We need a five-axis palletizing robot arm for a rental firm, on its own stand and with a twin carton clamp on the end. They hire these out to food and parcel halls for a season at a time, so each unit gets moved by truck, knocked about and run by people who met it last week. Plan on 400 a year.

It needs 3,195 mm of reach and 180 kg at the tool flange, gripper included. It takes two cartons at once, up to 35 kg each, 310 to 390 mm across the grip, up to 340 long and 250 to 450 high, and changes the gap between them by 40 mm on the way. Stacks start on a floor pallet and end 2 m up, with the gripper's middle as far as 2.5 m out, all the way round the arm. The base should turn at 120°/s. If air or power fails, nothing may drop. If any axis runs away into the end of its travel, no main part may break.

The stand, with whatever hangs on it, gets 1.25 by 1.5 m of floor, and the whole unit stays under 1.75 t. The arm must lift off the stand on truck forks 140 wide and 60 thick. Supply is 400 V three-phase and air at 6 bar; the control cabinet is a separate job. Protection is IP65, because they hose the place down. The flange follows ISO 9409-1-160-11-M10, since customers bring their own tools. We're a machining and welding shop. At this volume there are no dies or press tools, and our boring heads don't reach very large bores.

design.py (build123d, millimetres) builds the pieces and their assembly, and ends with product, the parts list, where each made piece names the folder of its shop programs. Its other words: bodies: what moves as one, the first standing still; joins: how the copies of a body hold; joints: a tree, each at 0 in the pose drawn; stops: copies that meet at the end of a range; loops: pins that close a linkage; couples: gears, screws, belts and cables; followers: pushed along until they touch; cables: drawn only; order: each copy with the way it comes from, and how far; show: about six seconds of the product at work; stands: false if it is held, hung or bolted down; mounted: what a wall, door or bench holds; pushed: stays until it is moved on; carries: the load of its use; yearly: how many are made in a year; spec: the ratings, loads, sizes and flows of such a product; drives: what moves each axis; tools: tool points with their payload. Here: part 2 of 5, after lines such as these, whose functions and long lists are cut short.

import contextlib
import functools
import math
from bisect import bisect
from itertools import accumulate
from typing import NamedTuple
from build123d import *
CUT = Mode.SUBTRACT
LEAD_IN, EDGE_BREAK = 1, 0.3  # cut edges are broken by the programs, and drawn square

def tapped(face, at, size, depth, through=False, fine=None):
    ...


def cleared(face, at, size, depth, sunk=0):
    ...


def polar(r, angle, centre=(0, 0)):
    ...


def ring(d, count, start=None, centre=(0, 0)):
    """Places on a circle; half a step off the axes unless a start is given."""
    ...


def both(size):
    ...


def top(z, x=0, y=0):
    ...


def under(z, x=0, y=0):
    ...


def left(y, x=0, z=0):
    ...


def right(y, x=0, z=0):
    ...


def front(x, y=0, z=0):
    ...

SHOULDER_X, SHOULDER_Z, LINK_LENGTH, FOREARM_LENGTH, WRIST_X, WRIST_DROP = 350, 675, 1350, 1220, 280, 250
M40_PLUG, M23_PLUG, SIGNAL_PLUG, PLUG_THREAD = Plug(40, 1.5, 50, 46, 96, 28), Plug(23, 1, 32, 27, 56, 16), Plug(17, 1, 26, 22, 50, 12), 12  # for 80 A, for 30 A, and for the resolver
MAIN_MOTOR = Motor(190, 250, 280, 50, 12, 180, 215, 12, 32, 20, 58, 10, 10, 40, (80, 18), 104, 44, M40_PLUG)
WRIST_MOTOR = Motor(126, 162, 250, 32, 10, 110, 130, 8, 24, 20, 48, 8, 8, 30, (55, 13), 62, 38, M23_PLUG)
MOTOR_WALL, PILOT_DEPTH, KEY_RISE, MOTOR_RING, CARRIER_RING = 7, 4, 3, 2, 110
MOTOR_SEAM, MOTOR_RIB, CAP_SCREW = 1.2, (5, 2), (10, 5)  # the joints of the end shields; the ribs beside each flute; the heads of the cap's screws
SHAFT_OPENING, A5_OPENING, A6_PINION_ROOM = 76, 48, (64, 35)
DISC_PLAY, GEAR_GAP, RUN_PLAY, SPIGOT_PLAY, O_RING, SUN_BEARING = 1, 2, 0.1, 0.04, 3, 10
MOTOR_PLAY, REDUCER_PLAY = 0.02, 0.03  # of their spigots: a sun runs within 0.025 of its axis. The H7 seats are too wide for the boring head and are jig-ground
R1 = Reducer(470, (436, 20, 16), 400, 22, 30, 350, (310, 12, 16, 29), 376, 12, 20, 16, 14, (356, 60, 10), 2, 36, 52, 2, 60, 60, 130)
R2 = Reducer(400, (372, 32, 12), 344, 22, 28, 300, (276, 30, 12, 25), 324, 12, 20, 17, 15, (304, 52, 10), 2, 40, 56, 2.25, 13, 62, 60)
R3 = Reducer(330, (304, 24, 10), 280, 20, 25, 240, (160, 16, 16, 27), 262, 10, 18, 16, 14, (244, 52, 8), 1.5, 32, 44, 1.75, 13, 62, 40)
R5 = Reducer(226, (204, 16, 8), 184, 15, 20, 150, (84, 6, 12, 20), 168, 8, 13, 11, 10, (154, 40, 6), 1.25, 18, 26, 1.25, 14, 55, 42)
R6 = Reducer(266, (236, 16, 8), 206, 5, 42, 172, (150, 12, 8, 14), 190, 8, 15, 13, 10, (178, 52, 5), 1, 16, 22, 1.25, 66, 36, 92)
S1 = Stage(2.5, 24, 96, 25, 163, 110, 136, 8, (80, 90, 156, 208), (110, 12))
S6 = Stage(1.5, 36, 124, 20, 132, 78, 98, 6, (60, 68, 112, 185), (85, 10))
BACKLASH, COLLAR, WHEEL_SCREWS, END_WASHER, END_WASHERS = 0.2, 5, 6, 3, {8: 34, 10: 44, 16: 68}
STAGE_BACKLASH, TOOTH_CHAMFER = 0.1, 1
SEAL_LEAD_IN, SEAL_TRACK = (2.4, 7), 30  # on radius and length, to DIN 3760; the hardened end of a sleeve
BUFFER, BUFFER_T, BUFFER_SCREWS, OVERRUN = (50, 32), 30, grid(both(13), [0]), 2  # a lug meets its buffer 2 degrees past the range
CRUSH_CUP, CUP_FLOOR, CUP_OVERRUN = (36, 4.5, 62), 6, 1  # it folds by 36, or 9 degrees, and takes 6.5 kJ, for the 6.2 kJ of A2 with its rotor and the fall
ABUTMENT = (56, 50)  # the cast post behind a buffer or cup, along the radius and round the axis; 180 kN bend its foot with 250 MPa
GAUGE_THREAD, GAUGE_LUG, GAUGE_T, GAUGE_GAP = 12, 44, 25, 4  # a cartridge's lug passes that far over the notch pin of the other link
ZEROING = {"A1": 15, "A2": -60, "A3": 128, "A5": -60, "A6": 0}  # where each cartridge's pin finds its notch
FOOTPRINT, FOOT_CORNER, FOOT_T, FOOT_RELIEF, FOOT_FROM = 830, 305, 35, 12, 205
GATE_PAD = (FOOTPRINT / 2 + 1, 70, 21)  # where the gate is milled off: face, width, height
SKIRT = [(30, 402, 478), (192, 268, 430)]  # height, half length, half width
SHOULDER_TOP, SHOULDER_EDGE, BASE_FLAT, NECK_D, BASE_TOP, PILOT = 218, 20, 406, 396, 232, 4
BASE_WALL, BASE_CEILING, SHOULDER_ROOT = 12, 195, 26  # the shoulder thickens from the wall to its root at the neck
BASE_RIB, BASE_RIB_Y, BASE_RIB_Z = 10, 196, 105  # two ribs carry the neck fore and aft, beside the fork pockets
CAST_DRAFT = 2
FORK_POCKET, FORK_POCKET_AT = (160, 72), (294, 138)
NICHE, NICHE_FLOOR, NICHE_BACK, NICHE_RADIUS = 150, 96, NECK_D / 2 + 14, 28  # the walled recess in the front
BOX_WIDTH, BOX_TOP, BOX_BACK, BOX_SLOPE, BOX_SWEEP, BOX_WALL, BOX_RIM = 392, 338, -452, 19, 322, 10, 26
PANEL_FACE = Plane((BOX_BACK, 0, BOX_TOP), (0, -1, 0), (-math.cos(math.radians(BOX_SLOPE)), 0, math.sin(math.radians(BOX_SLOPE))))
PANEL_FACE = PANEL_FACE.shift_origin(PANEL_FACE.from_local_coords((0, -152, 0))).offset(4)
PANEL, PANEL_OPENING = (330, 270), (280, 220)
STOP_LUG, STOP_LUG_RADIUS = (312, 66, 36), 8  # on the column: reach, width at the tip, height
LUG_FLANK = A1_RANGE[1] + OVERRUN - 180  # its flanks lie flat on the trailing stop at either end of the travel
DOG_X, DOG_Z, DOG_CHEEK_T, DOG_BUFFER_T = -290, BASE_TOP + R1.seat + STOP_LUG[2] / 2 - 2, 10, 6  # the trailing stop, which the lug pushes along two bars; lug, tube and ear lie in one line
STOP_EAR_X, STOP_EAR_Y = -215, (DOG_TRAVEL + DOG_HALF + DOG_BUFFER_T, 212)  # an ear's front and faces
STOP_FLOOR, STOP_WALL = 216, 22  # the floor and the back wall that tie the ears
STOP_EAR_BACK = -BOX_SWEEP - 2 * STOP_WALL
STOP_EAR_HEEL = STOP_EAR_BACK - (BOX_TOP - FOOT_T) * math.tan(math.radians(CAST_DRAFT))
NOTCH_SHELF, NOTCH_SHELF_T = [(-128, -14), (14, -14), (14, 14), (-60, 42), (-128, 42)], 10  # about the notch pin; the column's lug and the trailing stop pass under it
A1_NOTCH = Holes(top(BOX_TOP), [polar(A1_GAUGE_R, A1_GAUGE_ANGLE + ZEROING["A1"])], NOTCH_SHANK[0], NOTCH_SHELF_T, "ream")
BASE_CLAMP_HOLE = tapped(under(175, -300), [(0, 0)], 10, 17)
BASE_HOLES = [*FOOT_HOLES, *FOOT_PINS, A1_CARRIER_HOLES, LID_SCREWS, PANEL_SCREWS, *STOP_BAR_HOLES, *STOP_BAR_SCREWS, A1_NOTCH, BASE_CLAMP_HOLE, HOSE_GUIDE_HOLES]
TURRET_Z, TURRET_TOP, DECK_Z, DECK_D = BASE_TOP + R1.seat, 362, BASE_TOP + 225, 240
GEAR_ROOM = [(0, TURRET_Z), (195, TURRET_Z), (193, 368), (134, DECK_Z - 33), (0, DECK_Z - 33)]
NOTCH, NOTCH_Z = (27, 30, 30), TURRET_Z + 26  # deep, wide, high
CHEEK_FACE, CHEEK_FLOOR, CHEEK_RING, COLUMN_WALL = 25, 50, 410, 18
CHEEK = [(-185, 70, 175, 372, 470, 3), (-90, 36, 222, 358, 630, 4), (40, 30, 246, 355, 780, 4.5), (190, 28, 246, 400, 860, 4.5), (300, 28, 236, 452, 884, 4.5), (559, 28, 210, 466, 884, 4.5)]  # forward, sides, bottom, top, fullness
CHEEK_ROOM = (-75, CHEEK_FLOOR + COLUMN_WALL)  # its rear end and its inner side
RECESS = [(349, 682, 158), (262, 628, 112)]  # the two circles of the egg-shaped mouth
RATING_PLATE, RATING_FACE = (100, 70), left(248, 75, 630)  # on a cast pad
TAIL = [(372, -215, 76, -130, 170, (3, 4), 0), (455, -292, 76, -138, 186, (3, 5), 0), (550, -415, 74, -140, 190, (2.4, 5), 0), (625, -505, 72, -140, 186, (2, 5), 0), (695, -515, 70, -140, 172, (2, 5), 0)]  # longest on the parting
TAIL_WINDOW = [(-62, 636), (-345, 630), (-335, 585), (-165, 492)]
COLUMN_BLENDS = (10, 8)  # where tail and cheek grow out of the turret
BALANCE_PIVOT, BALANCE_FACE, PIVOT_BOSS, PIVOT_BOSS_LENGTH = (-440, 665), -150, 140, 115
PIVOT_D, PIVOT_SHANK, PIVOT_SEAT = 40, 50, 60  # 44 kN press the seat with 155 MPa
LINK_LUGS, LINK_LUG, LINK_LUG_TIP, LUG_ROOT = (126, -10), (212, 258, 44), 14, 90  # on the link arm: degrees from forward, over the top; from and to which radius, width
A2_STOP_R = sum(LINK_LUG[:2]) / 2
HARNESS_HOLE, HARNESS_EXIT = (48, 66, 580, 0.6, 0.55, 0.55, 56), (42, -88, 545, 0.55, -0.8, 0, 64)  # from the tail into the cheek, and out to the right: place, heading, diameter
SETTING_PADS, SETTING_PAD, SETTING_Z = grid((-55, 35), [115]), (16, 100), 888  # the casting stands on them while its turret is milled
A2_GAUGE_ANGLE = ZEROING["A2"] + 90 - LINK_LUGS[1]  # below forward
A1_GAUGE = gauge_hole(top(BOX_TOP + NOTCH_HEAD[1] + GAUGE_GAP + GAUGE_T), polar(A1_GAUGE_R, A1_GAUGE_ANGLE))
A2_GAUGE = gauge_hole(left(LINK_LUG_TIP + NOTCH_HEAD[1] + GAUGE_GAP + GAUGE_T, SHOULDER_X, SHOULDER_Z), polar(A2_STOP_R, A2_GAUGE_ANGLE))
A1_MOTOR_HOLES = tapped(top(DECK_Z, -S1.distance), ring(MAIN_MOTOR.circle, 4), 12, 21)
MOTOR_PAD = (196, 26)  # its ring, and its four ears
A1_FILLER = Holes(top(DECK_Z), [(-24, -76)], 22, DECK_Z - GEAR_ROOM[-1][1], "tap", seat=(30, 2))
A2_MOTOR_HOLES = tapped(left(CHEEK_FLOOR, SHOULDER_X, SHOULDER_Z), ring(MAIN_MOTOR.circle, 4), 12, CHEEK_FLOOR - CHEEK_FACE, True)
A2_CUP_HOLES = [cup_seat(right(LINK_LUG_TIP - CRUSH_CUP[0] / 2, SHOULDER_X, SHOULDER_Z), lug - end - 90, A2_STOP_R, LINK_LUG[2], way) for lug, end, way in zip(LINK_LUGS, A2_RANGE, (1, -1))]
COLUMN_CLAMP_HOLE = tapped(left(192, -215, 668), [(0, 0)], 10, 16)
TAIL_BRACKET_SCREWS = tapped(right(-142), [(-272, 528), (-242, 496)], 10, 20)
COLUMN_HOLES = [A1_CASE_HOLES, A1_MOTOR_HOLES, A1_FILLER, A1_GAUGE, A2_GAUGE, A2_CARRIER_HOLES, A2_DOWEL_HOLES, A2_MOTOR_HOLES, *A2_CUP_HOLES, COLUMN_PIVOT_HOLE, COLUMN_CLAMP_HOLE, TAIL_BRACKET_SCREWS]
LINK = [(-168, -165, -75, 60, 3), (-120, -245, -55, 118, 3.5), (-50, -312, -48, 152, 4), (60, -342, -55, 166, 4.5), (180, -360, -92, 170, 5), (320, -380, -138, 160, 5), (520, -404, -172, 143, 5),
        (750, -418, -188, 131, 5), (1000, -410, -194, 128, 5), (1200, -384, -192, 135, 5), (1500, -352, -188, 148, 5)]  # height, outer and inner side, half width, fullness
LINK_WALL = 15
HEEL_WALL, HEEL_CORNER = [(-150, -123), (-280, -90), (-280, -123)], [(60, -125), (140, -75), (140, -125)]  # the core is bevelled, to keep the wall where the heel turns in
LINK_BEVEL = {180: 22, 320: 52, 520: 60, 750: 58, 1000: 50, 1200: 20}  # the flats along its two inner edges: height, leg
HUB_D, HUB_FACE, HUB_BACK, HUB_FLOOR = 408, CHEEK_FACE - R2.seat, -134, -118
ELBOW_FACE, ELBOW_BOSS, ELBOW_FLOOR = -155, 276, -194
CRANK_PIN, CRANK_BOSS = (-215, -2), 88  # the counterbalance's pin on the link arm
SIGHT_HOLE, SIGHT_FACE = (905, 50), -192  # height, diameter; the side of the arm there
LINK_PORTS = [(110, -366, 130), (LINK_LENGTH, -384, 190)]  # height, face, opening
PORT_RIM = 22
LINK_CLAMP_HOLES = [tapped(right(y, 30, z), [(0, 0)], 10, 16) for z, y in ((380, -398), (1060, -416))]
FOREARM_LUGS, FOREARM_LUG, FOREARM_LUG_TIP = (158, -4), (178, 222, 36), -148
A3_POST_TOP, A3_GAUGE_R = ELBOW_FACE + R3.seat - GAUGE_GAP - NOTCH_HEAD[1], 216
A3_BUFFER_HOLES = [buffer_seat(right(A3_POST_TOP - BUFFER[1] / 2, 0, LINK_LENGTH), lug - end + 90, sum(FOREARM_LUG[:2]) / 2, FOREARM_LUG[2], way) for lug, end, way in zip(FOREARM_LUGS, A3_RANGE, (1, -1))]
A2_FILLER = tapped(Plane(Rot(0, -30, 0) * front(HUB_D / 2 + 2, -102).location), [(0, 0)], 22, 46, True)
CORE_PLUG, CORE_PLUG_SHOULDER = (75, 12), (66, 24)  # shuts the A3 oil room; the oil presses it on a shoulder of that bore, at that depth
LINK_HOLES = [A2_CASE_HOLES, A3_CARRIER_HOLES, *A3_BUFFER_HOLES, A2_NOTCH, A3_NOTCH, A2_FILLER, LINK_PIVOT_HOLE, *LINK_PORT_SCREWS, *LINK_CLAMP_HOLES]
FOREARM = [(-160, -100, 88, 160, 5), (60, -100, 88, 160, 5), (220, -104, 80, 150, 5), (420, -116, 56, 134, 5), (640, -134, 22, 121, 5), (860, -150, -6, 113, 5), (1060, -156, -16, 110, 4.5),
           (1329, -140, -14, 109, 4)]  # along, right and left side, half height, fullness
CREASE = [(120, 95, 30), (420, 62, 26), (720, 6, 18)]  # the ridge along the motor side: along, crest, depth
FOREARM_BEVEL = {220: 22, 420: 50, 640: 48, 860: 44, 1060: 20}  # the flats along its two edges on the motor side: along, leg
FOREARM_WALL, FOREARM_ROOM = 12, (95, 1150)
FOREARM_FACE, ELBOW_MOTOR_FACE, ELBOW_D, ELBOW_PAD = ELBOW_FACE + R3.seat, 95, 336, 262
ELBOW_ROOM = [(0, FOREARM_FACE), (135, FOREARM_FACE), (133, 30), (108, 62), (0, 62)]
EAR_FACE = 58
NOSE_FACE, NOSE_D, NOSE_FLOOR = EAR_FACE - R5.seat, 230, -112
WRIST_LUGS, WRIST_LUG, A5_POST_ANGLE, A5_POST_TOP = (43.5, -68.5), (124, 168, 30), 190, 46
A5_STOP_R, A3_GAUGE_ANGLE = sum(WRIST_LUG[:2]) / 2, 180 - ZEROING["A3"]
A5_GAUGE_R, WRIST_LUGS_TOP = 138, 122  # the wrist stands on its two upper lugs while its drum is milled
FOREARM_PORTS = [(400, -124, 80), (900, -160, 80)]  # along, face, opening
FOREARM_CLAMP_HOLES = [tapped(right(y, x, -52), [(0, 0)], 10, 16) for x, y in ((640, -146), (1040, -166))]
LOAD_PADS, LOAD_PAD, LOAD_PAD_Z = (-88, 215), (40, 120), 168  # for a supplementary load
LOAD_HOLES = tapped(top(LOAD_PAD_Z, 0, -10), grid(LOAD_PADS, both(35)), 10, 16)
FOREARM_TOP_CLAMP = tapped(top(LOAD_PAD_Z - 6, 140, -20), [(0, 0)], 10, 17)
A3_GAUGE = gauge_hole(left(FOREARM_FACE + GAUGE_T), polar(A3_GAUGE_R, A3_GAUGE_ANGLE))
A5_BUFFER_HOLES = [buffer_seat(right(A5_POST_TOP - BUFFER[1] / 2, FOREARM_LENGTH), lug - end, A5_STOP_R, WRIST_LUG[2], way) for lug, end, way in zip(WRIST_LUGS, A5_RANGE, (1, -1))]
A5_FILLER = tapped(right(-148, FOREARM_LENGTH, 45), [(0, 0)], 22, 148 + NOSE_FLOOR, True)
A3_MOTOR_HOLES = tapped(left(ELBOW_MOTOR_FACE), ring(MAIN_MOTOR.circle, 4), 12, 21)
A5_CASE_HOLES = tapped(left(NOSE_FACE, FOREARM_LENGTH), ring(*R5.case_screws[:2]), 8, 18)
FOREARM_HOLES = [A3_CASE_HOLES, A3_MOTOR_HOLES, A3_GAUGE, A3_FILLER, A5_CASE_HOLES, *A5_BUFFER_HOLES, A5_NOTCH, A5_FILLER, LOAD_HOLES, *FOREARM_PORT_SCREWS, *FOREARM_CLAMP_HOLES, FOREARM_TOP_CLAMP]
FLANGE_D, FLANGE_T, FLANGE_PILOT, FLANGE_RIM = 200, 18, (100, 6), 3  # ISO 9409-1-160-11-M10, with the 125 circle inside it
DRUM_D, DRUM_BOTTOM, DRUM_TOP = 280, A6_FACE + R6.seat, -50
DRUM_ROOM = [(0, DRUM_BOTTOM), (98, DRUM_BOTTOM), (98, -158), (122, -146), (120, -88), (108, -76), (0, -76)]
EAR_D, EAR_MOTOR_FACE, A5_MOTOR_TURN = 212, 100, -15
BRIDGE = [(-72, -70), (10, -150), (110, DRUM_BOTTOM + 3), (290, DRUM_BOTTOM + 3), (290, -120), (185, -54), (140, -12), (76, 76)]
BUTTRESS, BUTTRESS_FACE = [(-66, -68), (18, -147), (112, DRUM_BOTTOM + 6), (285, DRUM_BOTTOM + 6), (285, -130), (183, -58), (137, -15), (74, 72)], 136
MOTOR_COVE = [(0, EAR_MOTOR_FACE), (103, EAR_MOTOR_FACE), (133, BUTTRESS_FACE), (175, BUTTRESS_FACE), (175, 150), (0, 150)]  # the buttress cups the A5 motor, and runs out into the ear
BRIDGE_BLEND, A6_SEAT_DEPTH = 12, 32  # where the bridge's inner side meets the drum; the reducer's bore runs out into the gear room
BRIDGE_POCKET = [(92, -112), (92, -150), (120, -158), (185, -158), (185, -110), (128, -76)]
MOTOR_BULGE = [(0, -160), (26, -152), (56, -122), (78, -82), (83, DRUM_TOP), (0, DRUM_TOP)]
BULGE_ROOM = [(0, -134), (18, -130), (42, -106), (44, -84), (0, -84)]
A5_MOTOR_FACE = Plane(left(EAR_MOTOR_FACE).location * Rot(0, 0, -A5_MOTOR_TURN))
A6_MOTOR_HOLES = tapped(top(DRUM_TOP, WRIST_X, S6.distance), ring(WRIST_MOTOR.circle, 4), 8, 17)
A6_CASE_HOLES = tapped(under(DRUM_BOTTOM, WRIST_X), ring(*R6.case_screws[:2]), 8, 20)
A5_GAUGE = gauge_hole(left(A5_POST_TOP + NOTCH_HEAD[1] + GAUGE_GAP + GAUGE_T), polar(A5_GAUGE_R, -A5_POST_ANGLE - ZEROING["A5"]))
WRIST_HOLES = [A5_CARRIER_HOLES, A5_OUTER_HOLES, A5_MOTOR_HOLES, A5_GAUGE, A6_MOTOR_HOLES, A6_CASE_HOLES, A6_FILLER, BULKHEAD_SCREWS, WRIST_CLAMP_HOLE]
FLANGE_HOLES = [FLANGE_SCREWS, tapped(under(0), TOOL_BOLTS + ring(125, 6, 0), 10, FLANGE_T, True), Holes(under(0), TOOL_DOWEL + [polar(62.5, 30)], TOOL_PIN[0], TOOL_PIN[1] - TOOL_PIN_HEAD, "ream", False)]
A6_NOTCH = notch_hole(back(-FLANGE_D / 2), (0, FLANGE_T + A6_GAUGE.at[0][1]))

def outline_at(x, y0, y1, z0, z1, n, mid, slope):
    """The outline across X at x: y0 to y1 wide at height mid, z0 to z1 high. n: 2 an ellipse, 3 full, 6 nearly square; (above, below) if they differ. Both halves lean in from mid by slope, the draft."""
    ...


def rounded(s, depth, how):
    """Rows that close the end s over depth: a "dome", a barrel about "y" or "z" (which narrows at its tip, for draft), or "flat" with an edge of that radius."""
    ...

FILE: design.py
def even(rows):
    """Rows at even steps, on curves that pass through the given ones and never overshoot them: a loft through uneven sections bulges."""
    flat = [(*r[:5], *(r[5] if isinstance(r[5], tuple) else (r[5], r[5])), r[6]) for r in rows]
    steps = [math.hypot(b[0] - a[0], max(abs(v - u) for u, v in zip(a[1:5], b[1:5]))) for a, b in zip(flat, flat[1:])]
    rates = [[(v - u) / h for u, v in zip(a, b)] for a, b, h in zip(flat, flat[1:], steps)]
    slopes = [rates[0], *([2 * p * q / (p + q) if p * q > 0 else 0 for p, q in zip(a, b)] for a, b in zip(rates, rates[1:])), rates[-1]]
    out, count = [], min(max(round(sum(steps) / 15), 20), 40)
    for i in range(count):
        s, k = i * sum(steps) / (count - 1), 0
        while k < len(steps) - 1 and s > steps[k]:
            s, k = s - steps[k], k + 1
        t, h = s / steps[k], steps[k]
        r = [(1 + 2 * t) * (1 - t) ** 2 * a + t * (1 - t) ** 2 * h * p + t * t * (3 - 2 * t) * b + t * t * (t - 1) * h * q for a, b, p, q in zip(flat[k], flat[k + 1], slopes[k], slopes[k + 1])]
        out.append((*r[:5], (r[5], r[6]), r[7]))
    return out


def laid(rows, wall, start, end):
    rows = [(*r[:5], r[5] if len(r) > 5 else 2.5, r[6] if len(r) > 6 else (r[3] + r[4]) / 2) for r in rows]
    if wall:
        slope = lambda k, i: (rows[min(k + 1, len(rows) - 1)][i] - rows[max(k - 1, 0)][i]) / (rows[min(k + 1, len(rows) - 1)][0] - rows[max(k - 1, 0)][0])
        rows = [(r[0], *(r[i] + wall * math.hypot(1, slope(k, i)) * (1 if i % 2 else -1) for i in range(1, 5)), *r[5:]) for k, r in enumerate(rows)]
    for way, how in ((1, start), (-1, end)):
        first, rest = (rows[0], rows[1:]) if way > 0 else (rows[-1], rows[-2::-1])
        first = (first[0] + way * (wall if how else -bool(wall)), *first[1:])
        rows = ((rounded(first, way * max(how[0] - wall, 1), how[1]) if how else [first]) + rest)[::way]
    return even(rows)


def body(rows, start=None, end=None, draft=1.5, at=Plane.XY):
    """A smooth solid along X through rows (x, y0, y1, z0, z1, n, mid); mid may be left off.
    start, end: (depth, "dome", "y", "z" or "flat") closes that end inside the first or last x, round or with an edge radius; None cuts it square. at: where X, Y and Z lie."""
    rows = laid(rows, 0, start, end)
    near = [(rows[max(k - 1, 0)], rows[min(k + 1, len(rows) - 1)]) for k in range(len(rows))]
    steep = [min(math.hypot(1, max(abs(b[1] - a[1]), abs(b[2] - a[2])) / (b[0] - a[0])), 4) for a, b in near]
    return Solid.make_loft([at * outline_at(*r, math.tan(math.radians(draft)) * s) for r, s in zip(rows, steep)])


def core_section(x, y0, y1, z0, z1, n, mid, slope, sides=20):
    """Corners on the same outline."""
    half, corners = (y1 - y0) / 2, []
    for c, s in ring(2, sides):
        high, power = (z1 - mid, n[0]) if s > 0 else (z0 - mid, n[1])
        rise = high * abs(s) ** (2 / power)
        corners.append(Vector(x, y0 + half + (half - slope * abs(rise)) * math.copysign(abs(c) ** (2 / power), c), mid + rise))
    return corners


def cored(rows, wall, start=None, end=None, draft=1.5, at=Plane.XY, stray=2.5):
    """The room that a sand core leaves inside a body: straight between those sections that keep it within stray. It runs 1 past an open end"""
    sections = [core_section(*r, math.tan(math.radians(draft))) for r in laid(rows, wall, start, end)]
    kept = [0]
    for k in range(2, len(sections)):
        spans = [(a, p, b) for between in sections[kept[-1] + 1:k] for a, p, b in zip(sections[kept[-1]], between, sections[k])]
        if max((p - a).cross((b - a).normalized()).length for a, p, b in spans) > stray:
            kept.append(k - 1)
    return Solid.make_loft([at * Wire.make_polygon(sections[k]) for k in (*kept, -1)], ruled=True)


def bevels(rows, legs, wall=0, at=Plane.XY):
    """The two wedges that flatten the edges of a body's left side, or of its core."""
    wedge = lambda x, y, z, leg, way: Wire.make_polygon([(x, y - leg - 20, z + way * 20), (x, y + 20, z - way * (leg + 20)), (x, y + 20, z + way * 20)])
    return [Solid.make_loft([at * wedge(r[0], r[2], r[edge], legs[r[0]] + wall * math.sqrt(2), way) for r in rows if r[0] in legs]) for edge, way in ((3, -1), (4, 1))]


# ---------------------------------------------------------------- Features
def prism(face, corners, height, radius=0, taper=0, mode=Mode.ADD):
    """Extrudes a polygon with rounded corners from a face."""
    with BuildSketch(face) as outline:
        with BuildLine():
            Polyline(*corners, close=True)
        make_face()
        if radius:
            fillet(outline.vertices(), radius)
    shape = outline.sketch.face()
    shape = shape if shape.normal_at().dot(face.z_dir) * height > 0 else -shape
    extrude(shape, abs(height), taper=taper, mode=mode)


def slab(face, size, height, radius=0, at=(0, 0), taper=0, mode=Mode.ADD):
    prism(face, [(at[0] + u * size[0] / 2, at[1] + v * size[1] / 2) for u, v in ((-1, -1), (1, -1), (1, 1), (-1, 1))], height, radius, taper, mode)


def sheet_between(face, us, vs, thickness, radius=3, mode=Mode.ADD):
    slab(face, (abs(us[1] - us[0]), abs(vs[1] - vs[0])), thickness, radius, (sum(us) / 2, sum(vs) / 2), mode=mode)


def turned(profile, face=Plane.XY, blends=(), mode=Mode.ADD):
    """Revolves (radius, height) corners about the face's normal. blends: (corner number, radius)."""
    with BuildSketch(Plane(face.origin, face.x_dir, -face.y_dir)) as half:
        with BuildLine():
            Polyline(*profile, close=True)
        make_face()
        for corner, radius in blends:
            fillet(half.vertices().sort_by_distance((*profile[corner], 0))[0], radius)
    revolve(half.sketch, Axis(face.origin, face.z_dir), mode=mode)


def disc(d, z0, z1, face=Plane.XY, bore=0, at=((0, 0),), mode=Mode.ADD):
    with BuildSketch(face.offset(z0)) as rounds:
        with Locations(*at):
            Circle(d / 2)
            if bore:
                Circle(bore / 2, mode=CUT)
    extrude(rounds.sketch, z1 - z0, dir=face.z_dir, mode=mode)


def boss(face, d, height, draft=8, mode=Mode.ADD):
    """A cast boss that widens from its face down into the wall."""
    turned([(0, 0), (d / 2, 0), (d / 2 + height * math.tan(math.radians(draft)), -height), (0, -height)], face, mode=mode)


def seat(face, d, depth):
    """A bored seat with its lead-in."""
    turned([(0, 0), (d / 2 + LEAD_IN, 0), (d / 2, -LEAD_IN), (d / 2, -depth), (0, -depth)], face, mode=CUT)


def pilot_hole(h):
    """Diameter and full depth of the drill that goes first."""
    if h.kind == "tap":
        return round(h.d - h.pitch + 0.01, 1), h.depth + 3 * h.pitch
    return (h.d - 0.3, h.depth + 0.5) if h.kind == "ream" else (h.d, h.depth)


def mouths(h, lift=0):
    """Where each hole of a pattern opens, or where a screw's head bears in its counterbore."""
    return [h.face.location * Pos(u, v, lift - (h.seat[1] if h.seat else 0)) for u, v in h.at]


def drill(*patterns):
    cutters = []
    for h in patterns:
        core, deep = pilot_hole(h)
        mouth = [(h.seat[0] / 2, 0), (h.seat[0] / 2, -h.seat[1]), (h.d / 2, -h.seat[1])] if h.seat else [(h.d / 2, 0)]
        run_out = [(core / 2, -h.depth), (core / 2, -deep)] if core < h.d else []
        end = [(0, -h.depth)] if h.through else [*run_out, (0, -deep - core / 2 * math.tan(math.radians(20)))]
        with BuildPart() as cutter:
            turned([(0, 0), *mouth, (h.d / 2, -h.depth), *end])
        cutters += [h.face.location * Pos(u, v) * cutter.part.solid() for u, v in h.at]
    add(cutters, mode=CUT)


def spoke(angle, inner, outer, width, root=None):
    """The corners of a radial lug, which may widen to its root."""
    return [polar(side * (root if root and r == inner else width) / 2, angle + 90, polar(r, angle)) for r, side in ((inner, -1), (outer, -1), (outer, 1), (inner, 1))]


def post_between(seats, y, height):
    """The abutment of two buffers that stand back to back, from its top at y toward the right."""
    corners = [h.face.from_local_coords((u, 0)) for h, way in zip(seats, (1, -1)) for u in both(way * ABUTMENT[0] / 2)]
    prism(right(y), [(c.X, c.Z) for c in corners], height, 2)


def motor_seat(face, motor, opening, wall):
    seat(face, motor.pilot, PILOT_DEPTH + 1)
    disc(opening, -wall, 0, face, mode=CUT)


# ---------------------------------------------------------------- Base
def skirt(inset, root=0):
    """The flared oval with its two flats and its shoulder, that much inside the skin at the wall and at the neck."""
    (z0, a0, b0), (z1, a1, b1) = SKIRT
    with BuildPart() as cone:
        for z, a, b in [(z0, a0 - 1.3 * inset, b0 - inset), (z1 - inset, a1 - inset / 2, b1 - inset), (SHOULDER_TOP - root, NECK_D / 2 + 4, NECK_D / 2 + 24)]:
            with BuildSketch(top(z)):
                Ellipse(a, b)
        loft(ruled=True)
        if inset:
            for z, out in ((0, 1), (z0, 0)):
                with BuildSketch(top(z)):
                    Ellipse(a0 - 1.3 * inset + out, b0 - inset + out)
            loft(ruled=True)
        else:
            fillet(cone.edges().filter_by_position(Axis.Z, z1 - 1, z1 + 1), SHOULDER_EDGE)
        prism(front(-FOOTPRINT), [(inset - BASE_FLAT - 2, 0), (BASE_FLAT + 2 - inset, 0), (BASE_FLAT - 8 - inset, BASE_TOP), (inset + 8 - BASE_FLAT, BASE_TOP)], 2 * FOOTPRINT, mode=Mode.INTERSECT)
    return cone.part


def connector_box(inset, z0, z1, ahead):
    """The box behind the base, from its sloping back to ahead."""
    rear = lambda z: BOX_BACK + inset * 1.6 - (BOX_TOP - z) * math.tan(math.radians(BOX_SLOPE))
    with BuildPart() as box:
        for z in (z0, z1):
            with BuildSketch(top(z, (rear(z) + ahead) / 2)):
                RectangleRounded(ahead - rear(z), BOX_WIDTH - 2 * inset + (BOX_TOP - z) / 20, 22 - inset)
        loft()
    return box.part


def stop_channel(z):
    """Clears the sweep of the column's lug and the track of the trailing stop, from z upward."""
    disc(2 * BOX_SWEEP, z, z + BOX_TOP, mode=CUT)
    sheet_between(top(z), (-BOX_SWEEP - 2, 0), both(STOP_EAR_Y[0]), BOX_TOP, 8, CUT)


def lid_opening(face, depth):
    sheet_between(face, (BOX_BACK + BOX_RIM, -BOX_SWEEP - BOX_RIM), both(BOX_WIDTH / 2 - 2 * BOX_RIM), depth, 20, CUT)


def fork_pocket(y):
    with BuildPart() as pocket:
        slab(front(-FOOTPRINT / 2, y, FORK_POCKET_AT[1]), FORK_POCKET, FOOTPRINT, 18)
    return pocket.part


def niche(wall):
    """The recess in the front, or the outside of its walls."""
    with BuildPart() as pocket:
        slab(top(NICHE_FLOOR - wall, NICHE_BACK + NECK_D / 2), (NECK_D + 2 * wall, NICHE + 2 * wall), BASE_TOP, NICHE_RADIUS + wall, taper=-CAST_DRAFT)
        fillet(pocket.faces().sort_by(Axis.Z)[0].edges(), NICHE_RADIUS / 2 + wall)
    return pocket.part


@functools.cache
def base_skin():
    half, ear = FOOTPRINT / 2, STOP_EAR_Y[1] - STOP_EAR_Y[0]
    rim = [polar(v, a + 90, polar(half, a)) for a in (0, 90, 180, 270) for v in both(FOOT_CORNER)]
    with BuildPart() as box:
        add(connector_box(0, FOOT_RELIEF, BOX_TOP, -NECK_D / 3))
        for y in both(STOP_EAR_Y[1]):
            prism(right(y), [(STOP_EAR_HEEL, FOOT_T), (STOP_EAR_X, FOOT_T), (STOP_EAR_X, BOX_TOP), (STOP_EAR_BACK, BOX_TOP)], math.copysign(ear, y))
        stop_channel(STOP_FLOOR)
        for y in both(STOP_EAR_Y[1]):  # each ear's buttress passes under the lug
            prism(right(y), [(DOG_X, BASE_CEILING), (STOP_EAR_X + 50, BASE_CEILING), (STOP_EAR_X, DOG_Z - 22), (DOG_X, DOG_Z - 22)], math.copysign(ear, y), 6)
    with BuildPart() as base:
        prism(top(FOOT_RELIEF), rim, -FOOT_RELIEF, 50, taper=3)
        for face in (front(-FOOTPRINT), right(FOOTPRINT)):
            prism(face, [(-FOOT_FROM, 0), (FOOT_FROM, 0), (FOOT_FROM - 4, FOOT_RELIEF), (4 - FOOT_FROM, FOOT_RELIEF)], 2 * FOOTPRINT, mode=CUT)
        prism(top(FOOT_RELIEF), rim, FOOT_T - FOOT_RELIEF, 50, taper=3)
        sheet_between(top(FOOT_RELIEF), (half - 10, GATE_PAD[0]), both(GATE_PAD[1] / 2), GATE_PAD[2], 0)
        add(skirt(0))
        add(box.part)
        slab(PANEL_FACE, PANEL, -10, 12)
        turned([(0, BASE_TOP + PILOT), (NECK_D / 2, BASE_TOP + PILOT), (NECK_D / 2 + 1, SHOULDER_TOP + 6), (NECK_D / 2 + 50, BASE_CEILING), (0, BASE_CEILING)], blends=[(2, 16)])
        prism(top(BOX_TOP, *A1_NOTCH.at[0]), NOTCH_SHELF, -NOTCH_SHELF_T, 10)
        add(niche(0), mode=CUT)
    return base.part


@functools.cache
def base_rooms():
    """The hollow under the skirt, which draws downward, and the room of the connector box."""
    behind = -BOX_SWEEP - 2 - STOP_WALL
    with BuildPart() as hollow:
        add(skirt(BASE_WALL, SHOULDER_ROOT))
        boss(top(BASE_CEILING), R1.carrier, 12, 60)
        slab(top(BASE_CEILING - 5, behind / 2), (-behind, 2 * BASE_RIB_Y - BASE_RIB - 14), 5 - BASE_CEILING, 20, taper=-CAST_DRAFT)  # the harness's way from the box
        boss(BASE_CLAMP_HOLE.face, 38, 20, 20, CUT)
        add(niche(BASE_WALL), mode=CUT)
        for y in both(BASE_RIB_Y):
            slab(top(BASE_RIB_Z, 0, y), (FOOTPRINT, BASE_RIB), BASE_TOP, taper=-CAST_DRAFT, mode=CUT)
    with BuildPart() as box:
        add(connector_box(BOX_WALL, FOOT_RELIEF + BOX_WALL, BOX_TOP - 20, behind))
        for y in both(BOX_WIDTH / 2):  # a gusset behind each ear
            prism(top(STOP_FLOOR), [(behind, y), (behind - 2 * STOP_WALL, y), (behind, y - math.copysign(2 * STOP_WALL, y))], BOX_TOP, mode=CUT)
    return hollow.part, box.part


@functools.cache
def base_casting():
    with BuildPart() as base:
        add(base_skin())
        add(base_rooms(), mode=CUT)
        add([fork_pocket(y) for y in both(FORK_POCKET_AT[0])], mode=CUT)
        lid_opening(top(BOX_TOP), -30)
        slab(PANEL_FACE, PANEL_OPENING, -30, 15, mode=CUT)
    return base.part


def make_base():
    with BuildPart() as base:
        add(base_casting())
        seat(top(BASE_TOP + PILOT), R1.carrier, PILOT)
        seat(top(BASE_TOP), S1.sleeve[2], COLLAR)
        disc(S1.sleeve[1], BASE_CEILING, BASE_TOP, mode=CUT)
        drill(*BASE_HOLES)
    return base.part


# ---------------------------------------------------------------- Column
UPRIGHT = Plane((0, 0, 0), (0, 0, 1), (0, 1, 0))  # rows that run up Z, across X and along Y
CHEEK_ENDS = (30, "flat"), (CHEEK[-1][0] - SHOULDER_X, "y")


def tail_hollow(z0, z1):
    """The well above the deck, or the oil room's bay under it."""
    with BuildPart() as hollow:
        add(cored(TAIL, COLUMN_WALL, at=UPRIGHT))
        slab(top(z0), (1200, 600), z1 - z0, mode=Mode.INTERSECT)
    return hollow.part


def stop_lug():
    """It fills the two notches behind it to its own height. 180 kN at its tip bend its root with 290 MPa."""
    reach, tip, high = STOP_LUG
    root = R1.spigot / 2 - 4
    with BuildPart() as lug:
        prism(top(TURRET_Z), spoke(0, root, reach, tip, tip + 2 * (reach - root) * math.tan(math.radians(LUG_FLANK))), high, STOP_LUG_RADIUS)
    return lug.part


@functools.cache
def column_skin():
    radius = R1.outside / 2
    with BuildPart() as column:
        turned([(0, TURRET_Z), (radius, TURRET_Z), (radius, TURRET_TOP), (radius - 36, DECK_Z - 36), (DECK_D / 2, DECK_Z - PILOT), (0, DECK_Z - PILOT)], blends=[(2, 30), (3, 90)])
        for shape, blend in zip((body(TAIL, at=UPRIGHT), body(CHEEK, *CHEEK_ENDS)), COLUMN_BLENDS):
            add(shape)
            fillet(column.edges(Select.NEW), blend)
        add(tail_hollow(DECK_Z - PILOT, 800), mode=CUT)
        disc(MOTOR_PAD[0], -20, 0, A1_MOTOR_HOLES.face)
        disc(MOTOR_PAD[1], -20, 0, A1_MOTOR_HOLES.face, at=A1_MOTOR_HOLES.at)
        disc(36, DECK_Z - 20, DECK_Z, at=A1_FILLER.at)
        shoulder = left(0, SHOULDER_X, SHOULDER_Z)
        turned([(0, CHEEK_FACE - PILOT), (CHEEK_RING / 2, CHEEK_FACE - PILOT), (CHEEK_RING / 2 + 1.5, 110), (0, 110)], shoulder)
        prism(A2_GAUGE.face, spoke(A2_GAUGE_ANGLE, 180, A2_STOP_R + GAUGE_LUG / 2, GAUGE_LUG), -GAUGE_T, 12)
        prism(Plane(mouths(A1_GAUGE)[0]), spoke(90, -2 * GAUGE_LUG, GAUGE_LUG / 2, GAUGE_LUG, GAUGE_LUG + 6), -GAUGE_T, 18)
        for h, way in zip(A2_CUP_HOLES, (1, -1)):
            sheet_between(h.face, both(ABUTMENT[0] / 2), (way * CRUSH_CUP[0] / 2, -way * 100), -ABUTMENT[1], 4)
        for place in mouths(TAIL_BRACKET_SCREWS):
            disc(32, -32, 0, Plane(place))
        turned([(0, 0), (PIVOT_BOSS / 2 - 8, 0), (PIVOT_BOSS / 2, -18), (PIVOT_BOSS / 2 - 6, -36), (PIVOT_SHANK / 2 + 17, -36), (PIVOT_SHANK / 2 + 9, -PIVOT_BOSS_LENGTH),
                (PIVOT_SHANK / 2, -PIVOT_BOSS_LENGTH), (PIVOT_SHANK / 2 - 4, 6 - PIVOT_BOSS_LENGTH), (0, 6 - PIVOT_BOSS_LENGTH)], right(BALANCE_FACE, *BALANCE_PIVOT), [(2, 20)])
        disc(44, -40, 0, COLUMN_CLAMP_HOLE.face)
        for at in SETTING_PADS:
            slab(top(SETTING_Z, SHOULDER_X), SETTING_PAD, -16, 6, at)
        slab(RATING_FACE, [side + 8 for side in RATING_PLATE], -12, 8, taper=-20)
    return column.part

@functools.cache
def column_room():
    """The hollow of the cheek, in front of the tail's wall, with the mouth that the A2 motor stands in."""
    with BuildPart() as room:
        add(cored(CHEEK, COLUMN_WALL, *CHEEK_ENDS))
        sheet_between(top(0), (CHEEK_ROOM[0], 700), (CHEEK_ROOM[1], 300), 1000, mode=Mode.INTERSECT)
        add(cored([*TAIL, (820, *TAIL[-1][1:])], 0, at=UPRIGHT), mode=CUT)
        turned([(r + COLUMN_WALL * (r > 0), z + COLUMN_WALL) for r, z in GEAR_ROOM], mode=CUT)  # the wall of the A1 oil room
        add(Pos(COLUMN_WALL) * tail_window(), mode=CUT)  # the wall ahead of the tail's window
        with BuildSketch(right(CHEEK_FLOOR + 100)) as egg:
            for x, z, r in RECESS:
                with Locations((x, z)):
                    Circle(r)
            (x0, z0, r0), (x1, z1, r1) = RECESS
            along, spread = math.degrees(math.atan2(z1 - z0, x1 - x0)), math.degrees(math.acos((r0 - r1) / math.hypot(x1 - x0, z1 - z0)))
            Polygon(polar(r0, along - spread, (x0, z0)), polar(r1, along - spread, (x1, z1)), polar(r1, along + spread, (x1, z1)), polar(r0, along + spread, (x0, z0)), align=None)
        extrude(-egg.sketch.face(), 150, dir=(0, 1, 0), taper=1.2)
        turned([(0, 0), (R2.carrier / 2 + 2, 0), (R2.carrier / 2 + 10, 30), (0, 30)], A2_MOTOR_HOLES.face)
    return room.part


def turret_room():
    """The A1 oil room, with its bay for the pinion."""
    with BuildPart() as room:
        turned(GEAR_ROOM, blends=[(2, 20), (3, 10)])
        add(tail_hollow(TAIL[0][0] + 8, GEAR_ROOM[-1][1]))
    return room.part


def tail_window():
    with BuildPart() as window:
        prism(right(104), TAIL_WINDOW, -170, 12, taper=1.5)
    return window.part


def harness_holes():
    with BuildPart() as holes:
        for hole in (HARNESS_HOLE, HARNESS_EXIT):
            disc(hole[6], -45, 45, Plane(hole[:3], z_dir=hole[3:6]))
    return holes.part


@functools.cache
def column_casting():
    with BuildPart() as column:
        add(column_skin())
        add(column_room(), mode=CUT)
        add(turret_room(), mode=CUT)
        add([tail_window(), harness_holes()], mode=CUT)
        with BuildSketch(top(NOTCH_Z)):
            with PolarLocations(R1.outside / 2, R1.case_screws[1], 180 / R1.case_screws[1]):
                RectangleRounded(2 * NOTCH[0], NOTCH[1], 10)
        extrude(amount=NOTCH[2], mode=CUT)
        add(stop_lug())
    return column.part


def make_column():
    with BuildPart() as column:
        add(column_casting())
        seat(under(TURRET_Z), R1.spigot, R1.length - R1.seat + 2)
        motor_seat(A1_MOTOR_HOLES.face, MAIN_MOTOR, SHAFT_OPENING, DECK_Z - GEAR_ROOM[-1][1])
        seat(under(GEAR_ROOM[-1][1]), *S1.seal)
        disc(S1.sleeve[1] + 6, GEAR_ROOM[-1][1], DECK_Z, mode=CUT)
        seat(right(CHEEK_FACE - PILOT, SHOULDER_X, SHOULDER_Z), R2.carrier, PILOT)
        motor_seat(A2_MOTOR_HOLES.face, MAIN_MOTOR, SHAFT_OPENING, CHEEK_FLOOR - CHEEK_FACE)
        seat(right(BALANCE_FACE, *BALANCE_PIVOT), PIVOT_SHANK, PIVOT_SEAT)
        drill(*COLUMN_HOLES)
    return column.part


# ---------------------------------------------------------------- Link arm
LINK_ROWS = [(z, outer, inner, -half, half, n, 0) for z, outer, inner, half, n in LINK]
LINK_ENDS, ALONG_LINK = ((22, "flat"), (LINK[-1][3], "y")), Plane((0, 0, 0), (0, 0, 1), (-1, 0, 0))


@functools.cache
def link_skin():
    with BuildPart() as link:
        add(body(LINK_ROWS, *LINK_ENDS, at=ALONG_LINK))
        add(bevels(LINK_ROWS, LINK_BEVEL, at=ALONG_LINK), mode=CUT)
        turned([(0, HUB_FACE), (HUB_D / 2, HUB_FACE), (HUB_D / 2, HUB_BACK + 30), (HUB_D / 2 - 70, HUB_BACK - 40), (0, HUB_BACK - 40)], left(0), [(2, 40)])
        boss(left(ELBOW_FACE + PILOT, 0, LINK_LENGTH), ELBOW_BOSS, 70, 4)
        disc(CRANK_BOSS, 0, HUB_FACE - BALANCE_FACE, left(BALANCE_FACE, *CRANK_PIN))
        for angle in LINK_LUGS:
            prism(right(HUB_FACE), spoke(angle, HUB_D / 2 - 20, LINK_LUG[1] + 2, LINK_LUG[2] + 2, LUG_ROOT), 50, 8)
            prism(right(LINK_LUG_TIP), spoke(angle, *LINK_LUG), LINK_LUG_TIP - HUB_FACE, 8)
        post_between(A3_BUFFER_HOLES, A3_POST_TOP, 50)
        prism(right(ELBOW_FACE, 0, LINK_LENGTH), spoke(-90, FOREARM_LUG[0] - 8, FOREARM_LUG[1] + 16, LUG_ROOT, 60), 46, 10)
        boss(A2_FILLER.face, 40, 30)
        for z, y, d in LINK_PORTS:
            boss(right(y, 0, z), d + 2 * PORT_RIM, 60, 4)
        for h in LINK_CLAMP_HOLES:
            boss(h.face, 44, 22, 20)
    return link.part


@functools.cache
def link_room():
    with BuildPart() as room:
        add(cored(LINK_ROWS[1:], LINK_WALL, None, LINK_ENDS[1], at=ALONG_LINK))
        add(bevels(LINK_ROWS, LINK_BEVEL, LINK_WALL, ALONG_LINK), mode=CUT)
        prism(front(-HUB_D / 2), HEEL_WALL, HUB_D, mode=CUT)
        for side in both(1):
            prism(right(HUB_FACE), [(side * x, z) for x, z in HEEL_CORNER], HUB_D, mode=CUT)
        turned([(0, 0), (R2.spigot / 2 + 12, 0), (R2.spigot / 2 + 12, HUB_BACK), (0, HUB_BACK)], left(0), [(2, 25)], mode=CUT)  # the wall of the A2 oil room
        disc(ELBOW_BOSS - 44, 0, 60, right(ELBOW_FLOOR, 0, LINK_LENGTH))
        for z, y, d in LINK_PORTS:
            disc(d, -90, 0, right(y, 0, z))
        disc(SIGHT_HOLE[1], 0, 100, right(ELBOW_FACE, 0, SIGHT_HOLE[0]))
    return room.part


def hub_room():
    with BuildPart() as room:
        turned([(0, HUB_FACE), (R2.spigot / 2 - 5, HUB_FACE), (R2.spigot / 2 - 7, HUB_FLOOR), (0, HUB_FLOOR)], left(0), [(2, 6)])
    return room.part


@functools.cache
def link_casting():
    with BuildPart() as link:
        add(link_skin())
        add([link_room(), hub_room()], mode=CUT)
    return link.part


def make_link_arm():
    with BuildPart() as link:
        add(link_casting())
        seat(left(HUB_FACE), R2.spigot, R2.length - R2.seat + 2)
        seat(left(ELBOW_FACE + PILOT, 0, LINK_LENGTH), R3.carrier, PILOT)
        seat(right(BALANCE_FACE, *CRANK_PIN), PIVOT_SHANK, PIVOT_SEAT)
        seat(left(ELBOW_FACE, 0, LINK_LENGTH), CORE_PLUG[0], CORE_PLUG_SHOULDER[1])
        disc(CORE_PLUG_SHOULDER[0], ELBOW_FLOOR, ELBOW_FACE, left(0, 0, LINK_LENGTH), mode=CUT)
        drill(*LINK_HOLES)
    return link.part


# ---------------------------------------------------------------- Forearm
FOREARM_ROWS = [(x, y0, y1, -half, half, n, 0) for x, y0, y1, half, n in FOREARM]
FOREARM_ENDS = (FOREARM[0][3], "y"), (FOREARM[-1][3], "y")


@functools.cache
def forearm_skin():
    with BuildPart() as arm:
        add(body(FOREARM_ROWS, *FOREARM_ENDS, draft=5))
        add(bevels(FOREARM_ROWS, FOREARM_BEVEL), mode=CUT)
        turned([(0, FOREARM_FACE), (ELBOW_D / 2, FOREARM_FACE), (ELBOW_D / 2 - 4, 60), (ELBOW_PAD / 2, ELBOW_MOTOR_FACE), (0, ELBOW_MOTOR_FACE)], left(0), [(2, 50)])
        turned([(0, NOSE_FACE), (NOSE_D / 2, NOSE_FACE), (NOSE_D / 2, -70), (NOSE_D / 2 - 25, NOSE_FLOOR), (0, NOSE_FLOOR)], left(0, FOREARM_LENGTH), [(2, 40)])
        for angle in FOREARM_LUGS:
            prism(right(FOREARM_FACE), spoke(angle, ELBOW_D / 2 - 20, FOREARM_LUG[1] + 2, FOREARM_LUG[2] + 2, LUG_ROOT), -(70 if angle > 90 else 14), 8)
            prism(right(FOREARM_FACE), spoke(angle, *FOREARM_LUG), FOREARM_FACE - FOREARM_LUG_TIP, 8)
        prism(A3_GAUGE.face, spoke(A3_GAUGE_ANGLE, ELBOW_D / 2 - 20, A3_GAUGE_R + GAUGE_LUG / 2, GAUGE_LUG), -GAUGE_T, 14)
        post_between(A5_BUFFER_HOLES, A5_POST_TOP, 72)
        boss(A5_FILLER.face, 40, 20, 15)
        boss(FOREARM_TOP_CLAMP.face, 40, 14, 20)
        with BuildPart(mode=Mode.PRIVATE) as crease:
            for x, y, half in CREASE:
                with BuildSketch(front(x)):
                    Polygon((y, 0), (y - half, 2 * half), (y - half, -2 * half), align=None)
            loft()
        add(crease.part)
        for x in LOAD_PADS:
            slab(LOAD_HOLES.face, LOAD_PAD, -(70 if x < 0 else 28), 14, (x, 0), taper=-6)
        for x, y, d in FOREARM_PORTS:
            boss(right(y, x), d + 2 * PORT_RIM, 26, 15)
        for h in FOREARM_CLAMP_HOLES:
            boss(h.face, 44, 24, 20)
    return arm.part


@functools.cache
def forearm_rooms():
    """The hollow of the arm, and the oil rooms of A3 and A5."""
    with BuildPart() as hollow:
        add(cored(FOREARM_ROWS, FOREARM_WALL, *FOREARM_ENDS, draft=5))
        add(bevels(FOREARM_ROWS, FOREARM_BEVEL, FOREARM_WALL), mode=CUT)
        disc(30, -30, 0, FOREARM_TOP_CLAMP.face, mode=CUT)
        slab(front(FOREARM_ROOM[0]), (500, 500), FOREARM_ROOM[1] - FOREARM_ROOM[0], mode=Mode.INTERSECT)
        for d, x in ((ELBOW_D - 6, 0), (NOSE_D - 4, FOREARM_LENGTH)):
            disc(d, -250, 250, left(0, x), mode=CUT)  # the walls of the oil rooms
        for x, y, d in FOREARM_PORTS:
            disc(d, -60, 0, right(y, x))
    with BuildPart() as elbow:
        turned(ELBOW_ROOM, left(0), [(2, 30), (3, 10)])
    with BuildPart() as nose:
        turned([(0, NOSE_FACE), (R5.spigot / 2 - 4, NOSE_FACE), (R5.spigot / 2 - 6, NOSE_FLOOR), (0, NOSE_FLOOR)], left(0, FOREARM_LENGTH), [(2, 25)])
    return hollow.part, elbow.part, nose.part


@functools.cache
def forearm_casting():
    with BuildPart() as arm:
        add(forearm_skin())
        add(forearm_rooms(), mode=CUT)
    return arm.part


def make_forearm():
    with BuildPart() as arm:
        add(forearm_casting())
        seat(right(FOREARM_FACE), R3.spigot, R3.length - R3.seat + 2)
        motor_seat(A3_MOTOR_HOLES.face, MAIN_MOTOR, SHAFT_OPENING, ELBOW_MOTOR_FACE - ELBOW_ROOM[-1][1])
        seat(A5_CASE_HOLES.face, R5.spigot, R5.length - R5.seat + 2)
        drill(*FOREARM_HOLES)
    return arm.part


# ---------------------------------------------------------------- Wrist
@functools.cache
def wrist_skin():
    with BuildPart() as wrist:
        turned([(0, DRUM_BOTTOM), (DRUM_D / 2 + 2, DRUM_BOTTOM), (DRUM_D / 2 - 3, DRUM_TOP - 10), (DRUM_D / 2 - 10, DRUM_TOP), (0, DRUM_TOP)], top(0, WRIST_X), [(2, 14)])
        turned(MOTOR_BULGE, top(0, WRIST_X, S6.distance), [(1, 40), (2, 80), (3, 40)])
        turned([(0, EAR_FACE - PILOT), (EAR_D / 2, EAR_FACE - PILOT), (EAR_D / 2, EAR_MOTOR_FACE - 14), (EAR_D / 2 - 8, EAR_MOTOR_FACE), (0, EAR_MOTOR_FACE)], left(0), [(2, 20)])
        for corners, face in ((BRIDGE, EAR_MOTOR_FACE - PILOT), (BUTTRESS, BUTTRESS_FACE)):
            with BuildPart(mode=Mode.PRIVATE) as web:
                prism(right(EAR_FACE), corners, EAR_FACE - face, 18)
                fillet(web.faces().sort_by(Axis.Y)[-1].edges(), 14)
                prism(right(EAR_FACE), BRIDGE_POCKET, EAR_FACE - BUTTRESS_FACE + 18, 12, mode=CUT)
            add(web.part)
        turned(MOTOR_COVE, left(0), [(1, 38), (2, 24)], mode=CUT)
        inner_side = wrist.edges().filter_by_position(Axis.Y, EAR_FACE - 0.1, EAR_FACE + 0.1)
        root = inner_side.filter_by_position(Axis.X, WRIST_X - DRUM_D / 2 + 10, WRIST_X).filter_by_position(Axis.Z, BRIDGE_POCKET[-2][1], DRUM_TOP + 1)
        fillet(root, BRIDGE_BLEND)
        lugs = right(A5_GAUGE.face.origin.Y - GAUGE_T)
        prism(lugs, spoke(A5_POST_ANGLE + ZEROING["A5"], EAR_D / 2 - 20, A5_GAUGE_R + GAUGE_LUG / 2, GAUGE_LUG), -GAUGE_T, 14)
        prism(lugs, spoke(WRIST_LUGS[0], EAR_D / 2 - 20, WRIST_LUG[1] + 2, WRIST_LUG[2] + 2, LUG_ROOT), -GAUGE_T - 5, 8)
        for angle in WRIST_LUGS:
            prism(right(A5_POST_TOP - BUFFER[1]), spoke(angle, *WRIST_LUG), A5_POST_TOP - BUFFER[1] - EAR_FACE, 6)
        slab(top(WRIST_LUGS_TOP), (2 * EAR_D, EAR_D), 20, mode=CUT)
    return wrist.part


def wrist_room():
    with BuildPart() as room:
        turned(DRUM_ROOM, top(0, WRIST_X), [(3, 8), (4, 8)])
        turned(BULGE_ROOM, top(0, WRIST_X, S6.distance), [(1, 20), (2, 20), (3, 5)])
    return room.part


@functools.cache
def wrist_casting():
    with BuildPart() as wrist:
        add(wrist_skin())
        add(wrist_room(), mode=CUT)
    return wrist.part


def make_wrist_body():
    with BuildPart() as wrist:
        add(wrist_casting())
        seat(A6_CASE_HOLES.face, R6.spigot, A6_SEAT_DEPTH)
        motor_seat(A6_MOTOR_HOLES.face, WRIST_MOTOR, *A6_PINION_ROOM)
        seat(top(DRUM_TOP, WRIST_X), *S6.seal)
        disc(S6.sleeve[1] + 5, DRUM_ROOM[-1][1], DRUM_TOP, top(0, WRIST_X), mode=CUT)
        seat(right(EAR_FACE - PILOT), R5.carrier, PILOT)
        motor_seat(A5_MOTOR_FACE, WRIST_MOTOR, A5_OPENING, EAR_MOTOR_FACE - EAR_FACE)
        drill(*WRIST_HOLES)
    return wrist.part


# ---------------------------------------------------------------- Gears, sleeves, flange
def teeth(module, count, z0, z1, turn=0, addendum=1.0, backlash=BACKLASH):
    """An involute spur gear of 20 degrees with a tooth on X."""
    pitch = module * count / 2
    base, tip, root = pitch * math.cos(math.radians(20)), pitch + addendum * module, pitch - 1.25 * module
    involute = lambda r: math.tan(math.acos(base / r)) - math.acos(base / r)
    half = lambda r: math.degrees((math.pi * module - backlash) / 4 / pitch + involute(pitch) - involute(max(r, base)))
    start = max(base, root)
    with BuildSketch(top(z0)) as wheel:
        with BuildLine():
            edges = []
            for k in range(count):
                at = lambda r, side, step=0: polar(r, turn + 360 * (k + step) / count + side * half(r))
                arcs = [[at(r, side) for r in (start, (start + tip) / 2, tip)] for side in (-1, 1)]
                arcs += [[at(tip, side) for side in (-1, 0, 1)], [at(root, 1), at(root, 0, 0.5), at(root, -1, 1)]]
                edges += [Edge.make_three_point_arc(*arc) for arc in arcs] + [Edge.make_line(at(root, side), at(start, side)) for side in (-1, 1) if start > root]
            add(edges)
        make_face()
    extrude(wheel.sketch, z1 - z0, dir=(0, 0, 1))


def tube_profile(bore, outside, z0, z1, edge=0.5):
    """A ring's section with all its edges broken."""
    a, b = bore / 2, outside / 2
    return [(a, z0 + edge), (a + edge, z0), (b - edge, z0), (b, z0 + edge), (b, z1 - edge), (b - edge, z1), (a + edge, z1), (a, z1 - edge)]


def keyway_top(motor):
    return motor.shaft / 2 + KEY_RISE + 0.3


def keyway(motor, z0, z1):
    slab(top(z0, keyway_top(motor) / 2), (keyway_top(motor), motor.key), z1 - z0, mode=CUT)  # DIN 6885


def pinion_width(motor):
    return motor.tip - motor.shoulder + 1


def stage_teeth(stage, count, width):
    """Their ends are chamfered, since the pinion is lowered into mesh blind."""
    teeth(stage.module, count, 0, width, backlash=STAGE_BACKLASH)
    tip = stage.module * (count / 2 + 1)
    turned(tube_profile(2, 2 * (tip + TOOTH_CHAMFER), 0, width, 2 * TOOTH_CHAMFER), mode=Mode.INTERSECT)


def pinion(stage, motor):
    with BuildPart() as gear:
        stage_teeth(stage, stage.pinion, pinion_width(motor))
        for face in (under(0), top(pinion_width(motor))):
            seat(face, motor.shaft, pinion_width(motor))
        keyway(motor, 0, pinion_width(motor))
    return gear.part


def wheel_holes(stage):
    web = wheel_recess(stage)[1]
    return cleared(top(web), ring(stage.circle, WHEEL_SCREWS), stage.screw, web)


def wheel_recess(stage):
    """The room for the screw heads: its radius and its floor."""
    return stage.circle / 2 + stage.screw + 2, stage.width - stage.screw - 2


def wheel(stage):
    with BuildPart() as gear:
        stage_teeth(stage, stage.wheel, stage.width)
        seat(under(0), stage.hub, stage.width)
        radius, web = wheel_recess(stage)
        disc(2 * radius, web, stage.width, mode=CUT)
        drill(wheel_holes(stage))
    return gear.part


def sleeve_profile(stage):
    bore, outside, collar, length = stage.sleeve
    a, b = bore / 2, outside / 2
    return [(a, 1 - COLLAR), (a + 1, -COLLAR), (collar / 2 - 0.55, -COLLAR), (collar / 2 - 0.05, 0.5 - COLLAR), (collar / 2 - 0.05, 0), (b, 0), (b, length - SEAL_LEAD_IN[1]), (b - SEAL_LEAD_IN[0], length), (a + 0.7, length), (a, length - 0.7)]


def revolved(profile, *holes):
    with BuildPart() as piece:
        turned(profile)
        if holes:
            drill(*holes)
    return piece.part


def make_a1_pinion():
    return pinion(S1, MAIN_MOTOR)


def make_a6_pinion():
    return pinion(S6, WRIST_MOTOR)


def make_a1_wheel():
    return wheel(S1)


def make_a6_wheel():
    return wheel(S6)


def make_a1_sleeve():
    return revolved(sleeve_profile(S1))


def make_a6_sleeve():
    return revolved(sleeve_profile(S6))


def flange_profile():
    bore, pilot, rim, recess, collar = (d / 2 for d in (S6.sleeve[0], FLANGE_PILOT[0], FLANGE_D, R6.carrier, S6.sleeve[2]))
    high = FLANGE_T + FLANGE_RIM
    return [(bore, FLANGE_PILOT[1] + 1), (bore + 1, FLANGE_PILOT[1]), (pilot, FLANGE_PILOT[1]), (pilot, 1), (pilot + 1, 0), (rim - 1, 0), (rim, 1), (rim, high - 1), (rim - 1, high),
            (recess + 0.5, high), (recess, high - 0.5), (recess, FLANGE_T), (collar, FLANGE_T), (collar, FLANGE_T - COLLAR), (bore, FLANGE_T - COLLAR)]


def make_tool_flange():
    return revolved(flange_profile(), *FLANGE_HOLES, A6_NOTCH)


# ---------------------------------------------------------------- Bought servomotor: flange face at z = 0, shaft toward -z, sockets on +y
def motor_levels(m):
    """Where the winding room, the rear shield, the brake and the cap begin."""
    cap = m.length - m.cap
    return m.bearing[1] + 10, cap - m.brake - m.bearing[1] - 4, cap - m.brake - 2, cap


def motor_section(m, face, height, inset=0, ribbed=False):
    """The square frame, fluted at its corners for the flange screws."""
    with BuildSketch(face) as frame:
        Rectangle(m.square - 2 * inset, m.square - 2 * inset)
        Circle(m.circle / 2 + 3 - inset, mode=Mode.INTERSECT)
        if ribbed:
            with PolarLocations(m.square / 2, 4):
                Rectangle(2 * MOTOR_RIB[1], math.sqrt((m.circle + 6) ** 2 - m.square ** 2) - 2 * MOTOR_RIB[0], mode=CUT)
        with Locations(*ring(m.circle, 4)):
            Circle(m.screw * 0.75 + 1.5, mode=CUT)
    extrude(frame.sketch, height)


def stator_d(m):
    return min(m.square - 2 * MOTOR_WALL, m.circle - 1.5 * m.screw - 9)


def sockets(m):
    """The power and the signal connector, each with its socket's mouth, which faces the flange."""
    return [(plug, under(motor_levels(m)[3] - plug.socket - 4, x, (m.square + plug.socket) / 2)) for plug, x in zip((m.plug, SIGNAL_PLUG), both(m.square / 6))]


def motor_housing(m):
    room, shield, _, cap = motor_levels(m)
    with BuildPart() as housing:
        with BuildSketch():
            Rectangle(m.square, m.square)
            Circle(m.corner / 2, mode=Mode.INTERSECT)
        extrude(amount=m.flange)
        for z0, z1, inset in ((m.flange, room, 0), (room, room + MOTOR_SEAM, MOTOR_SEAM), (shield - MOTOR_SEAM, shield, MOTOR_SEAM), (shield, cap, 0)):
            motor_section(m, top(z0), z1 - z0, inset)
        motor_section(m, top(room + MOTOR_SEAM), shield - room - 2 * MOTOR_SEAM, ribbed=True)
        turned(tube_profile(m.journal + 14, m.pilot - MOTOR_PLAY, -PILOT_DEPTH, 1))
        turned([(0, -PILOT_DEPTH), (m.journal / 2 + 7, -PILOT_DEPTH), (m.journal / 2 + 7, 8), (m.bearing[0] / 2, 8), (m.bearing[0] / 2, room), (stator_d(m) / 2, room), (stator_d(m) / 2, cap), (0, cap)], mode=CUT)
        disc(m.pilot + 7.6, 0, 0.8 * MOTOR_RING, bore=m.pilot + 2.4, mode=CUT)  # for the flange's O-ring
        for plug, face in sockets(m):
            slab(face, (plug.socket, plug.socket), -plug.socket, 5)
            disc(plug.thread, 0, PLUG_THREAD, face)
        drill(cleared(top(m.flange), ring(m.circle, 4), m.screw, m.flange))
    return housing.part


def motor_cap(m):
    cap = motor_levels(m)[3]
    with BuildPart() as cover:
        motor_section(m, top(cap), 8)
        prism(top(cap + 8), ring(m.square * 0.8, 8), m.cap - 12, 8, taper=8)
        disc(m.square * 0.36, cap, m.length)
        for at in ring(m.square * 0.88, 4, 0):
            disc(CAP_SCREW[0], 0, CAP_SCREW[1], top(cap + 8, *at))
            prism(top(cap + 10, *at), ring(CAP_SCREW[0] * 0.58, 6), CAP_SCREW[1], mode=CUT)
        disc(m.journal + 40, cap, m.length - 8, mode=CUT)
    return cover.part


def motor_stator(m):
    room, shield, _, _ = motor_levels(m)
    with BuildPart() as stator:
        disc(stator_d(m), room + 18, shield - 18, bore=m.rotor + 2)
        with BuildSketch(top(room + 3)):
            with PolarLocations((stator_d(m) + m.rotor) / 4, 12):
                RectangleRounded((stator_d(m) - m.rotor) / 2 - 8, m.rotor / 4, 4)  # the twelve coils
        extrude(amount=shield - room - 6)
    return stator.part


def key_seat(m):
    return front(m.shaft / 2 - m.key / 2, 0, -(m.shoulder + m.tip) / 2)


def shaft_thread(m):
    return tapped(under(-m.tip), [(0, 0)], m.end_screw, 24)


def parallel_key(m):
    with BuildPart() as key:
        with BuildSketch():
            SlotOverall(m.tip - m.shoulder - 6, m.key, rotation=90)
        extrude(amount=m.key / 2 + KEY_RISE)
    return key.part


def motor_rotor(m):
    room, shield, _, _ = motor_levels(m)
    shaft, journal = m.shaft / 2 - 0.01, (m.journal - RUN_PLAY) / 2
    with BuildPart() as rotor:
        turned([(0, -m.tip), (shaft - 1, -m.tip), (shaft, 1 - m.tip), (shaft, -m.shoulder), (journal, -m.shoulder), (journal, room + 18), (m.rotor / 2, room + 18), (m.rotor / 2, shield - 18),
                (journal, shield - 18), (journal, m.length - 12), (0, m.length - 12)])
        add(key_seat(m).location * parallel_key(m), mode=CUT)
        drill(shaft_thread(m))
    return rotor.part


def motor_shield(m):
    shield = motor_levels(m)[1]
    return revolved(tube_profile(m.bearing[0], stator_d(m), shield, shield + m.bearing[1] + 2))


def motor_brake(m):
    """Magnet body, armature and back plate; the friction disc turns in the gap."""
    z, a, b = motor_levels(m)[2], m.journal / 2 + 8, stator_d(m) / 2
    return revolved([(a, z), (b, z), (b, z + m.brake), (a, z + m.brake), (a, z + 13), (b - 6, z + 13), (b - 6, z + 6), (a, z + 6)])

def brake_disc(m):
    z, a, b = motor_levels(m)[2], (m.journal - RUN_PLAY) / 2, stator_d(m) / 2 - 8
    return revolved([(a, z + 1), (a + 6, z + 1), (a + 6, z + 6.2), (b, z + 6.2), (b, z + 12.8), (a + 6, z + 12.8), (a + 6, z + 22), (a, z + 22)])
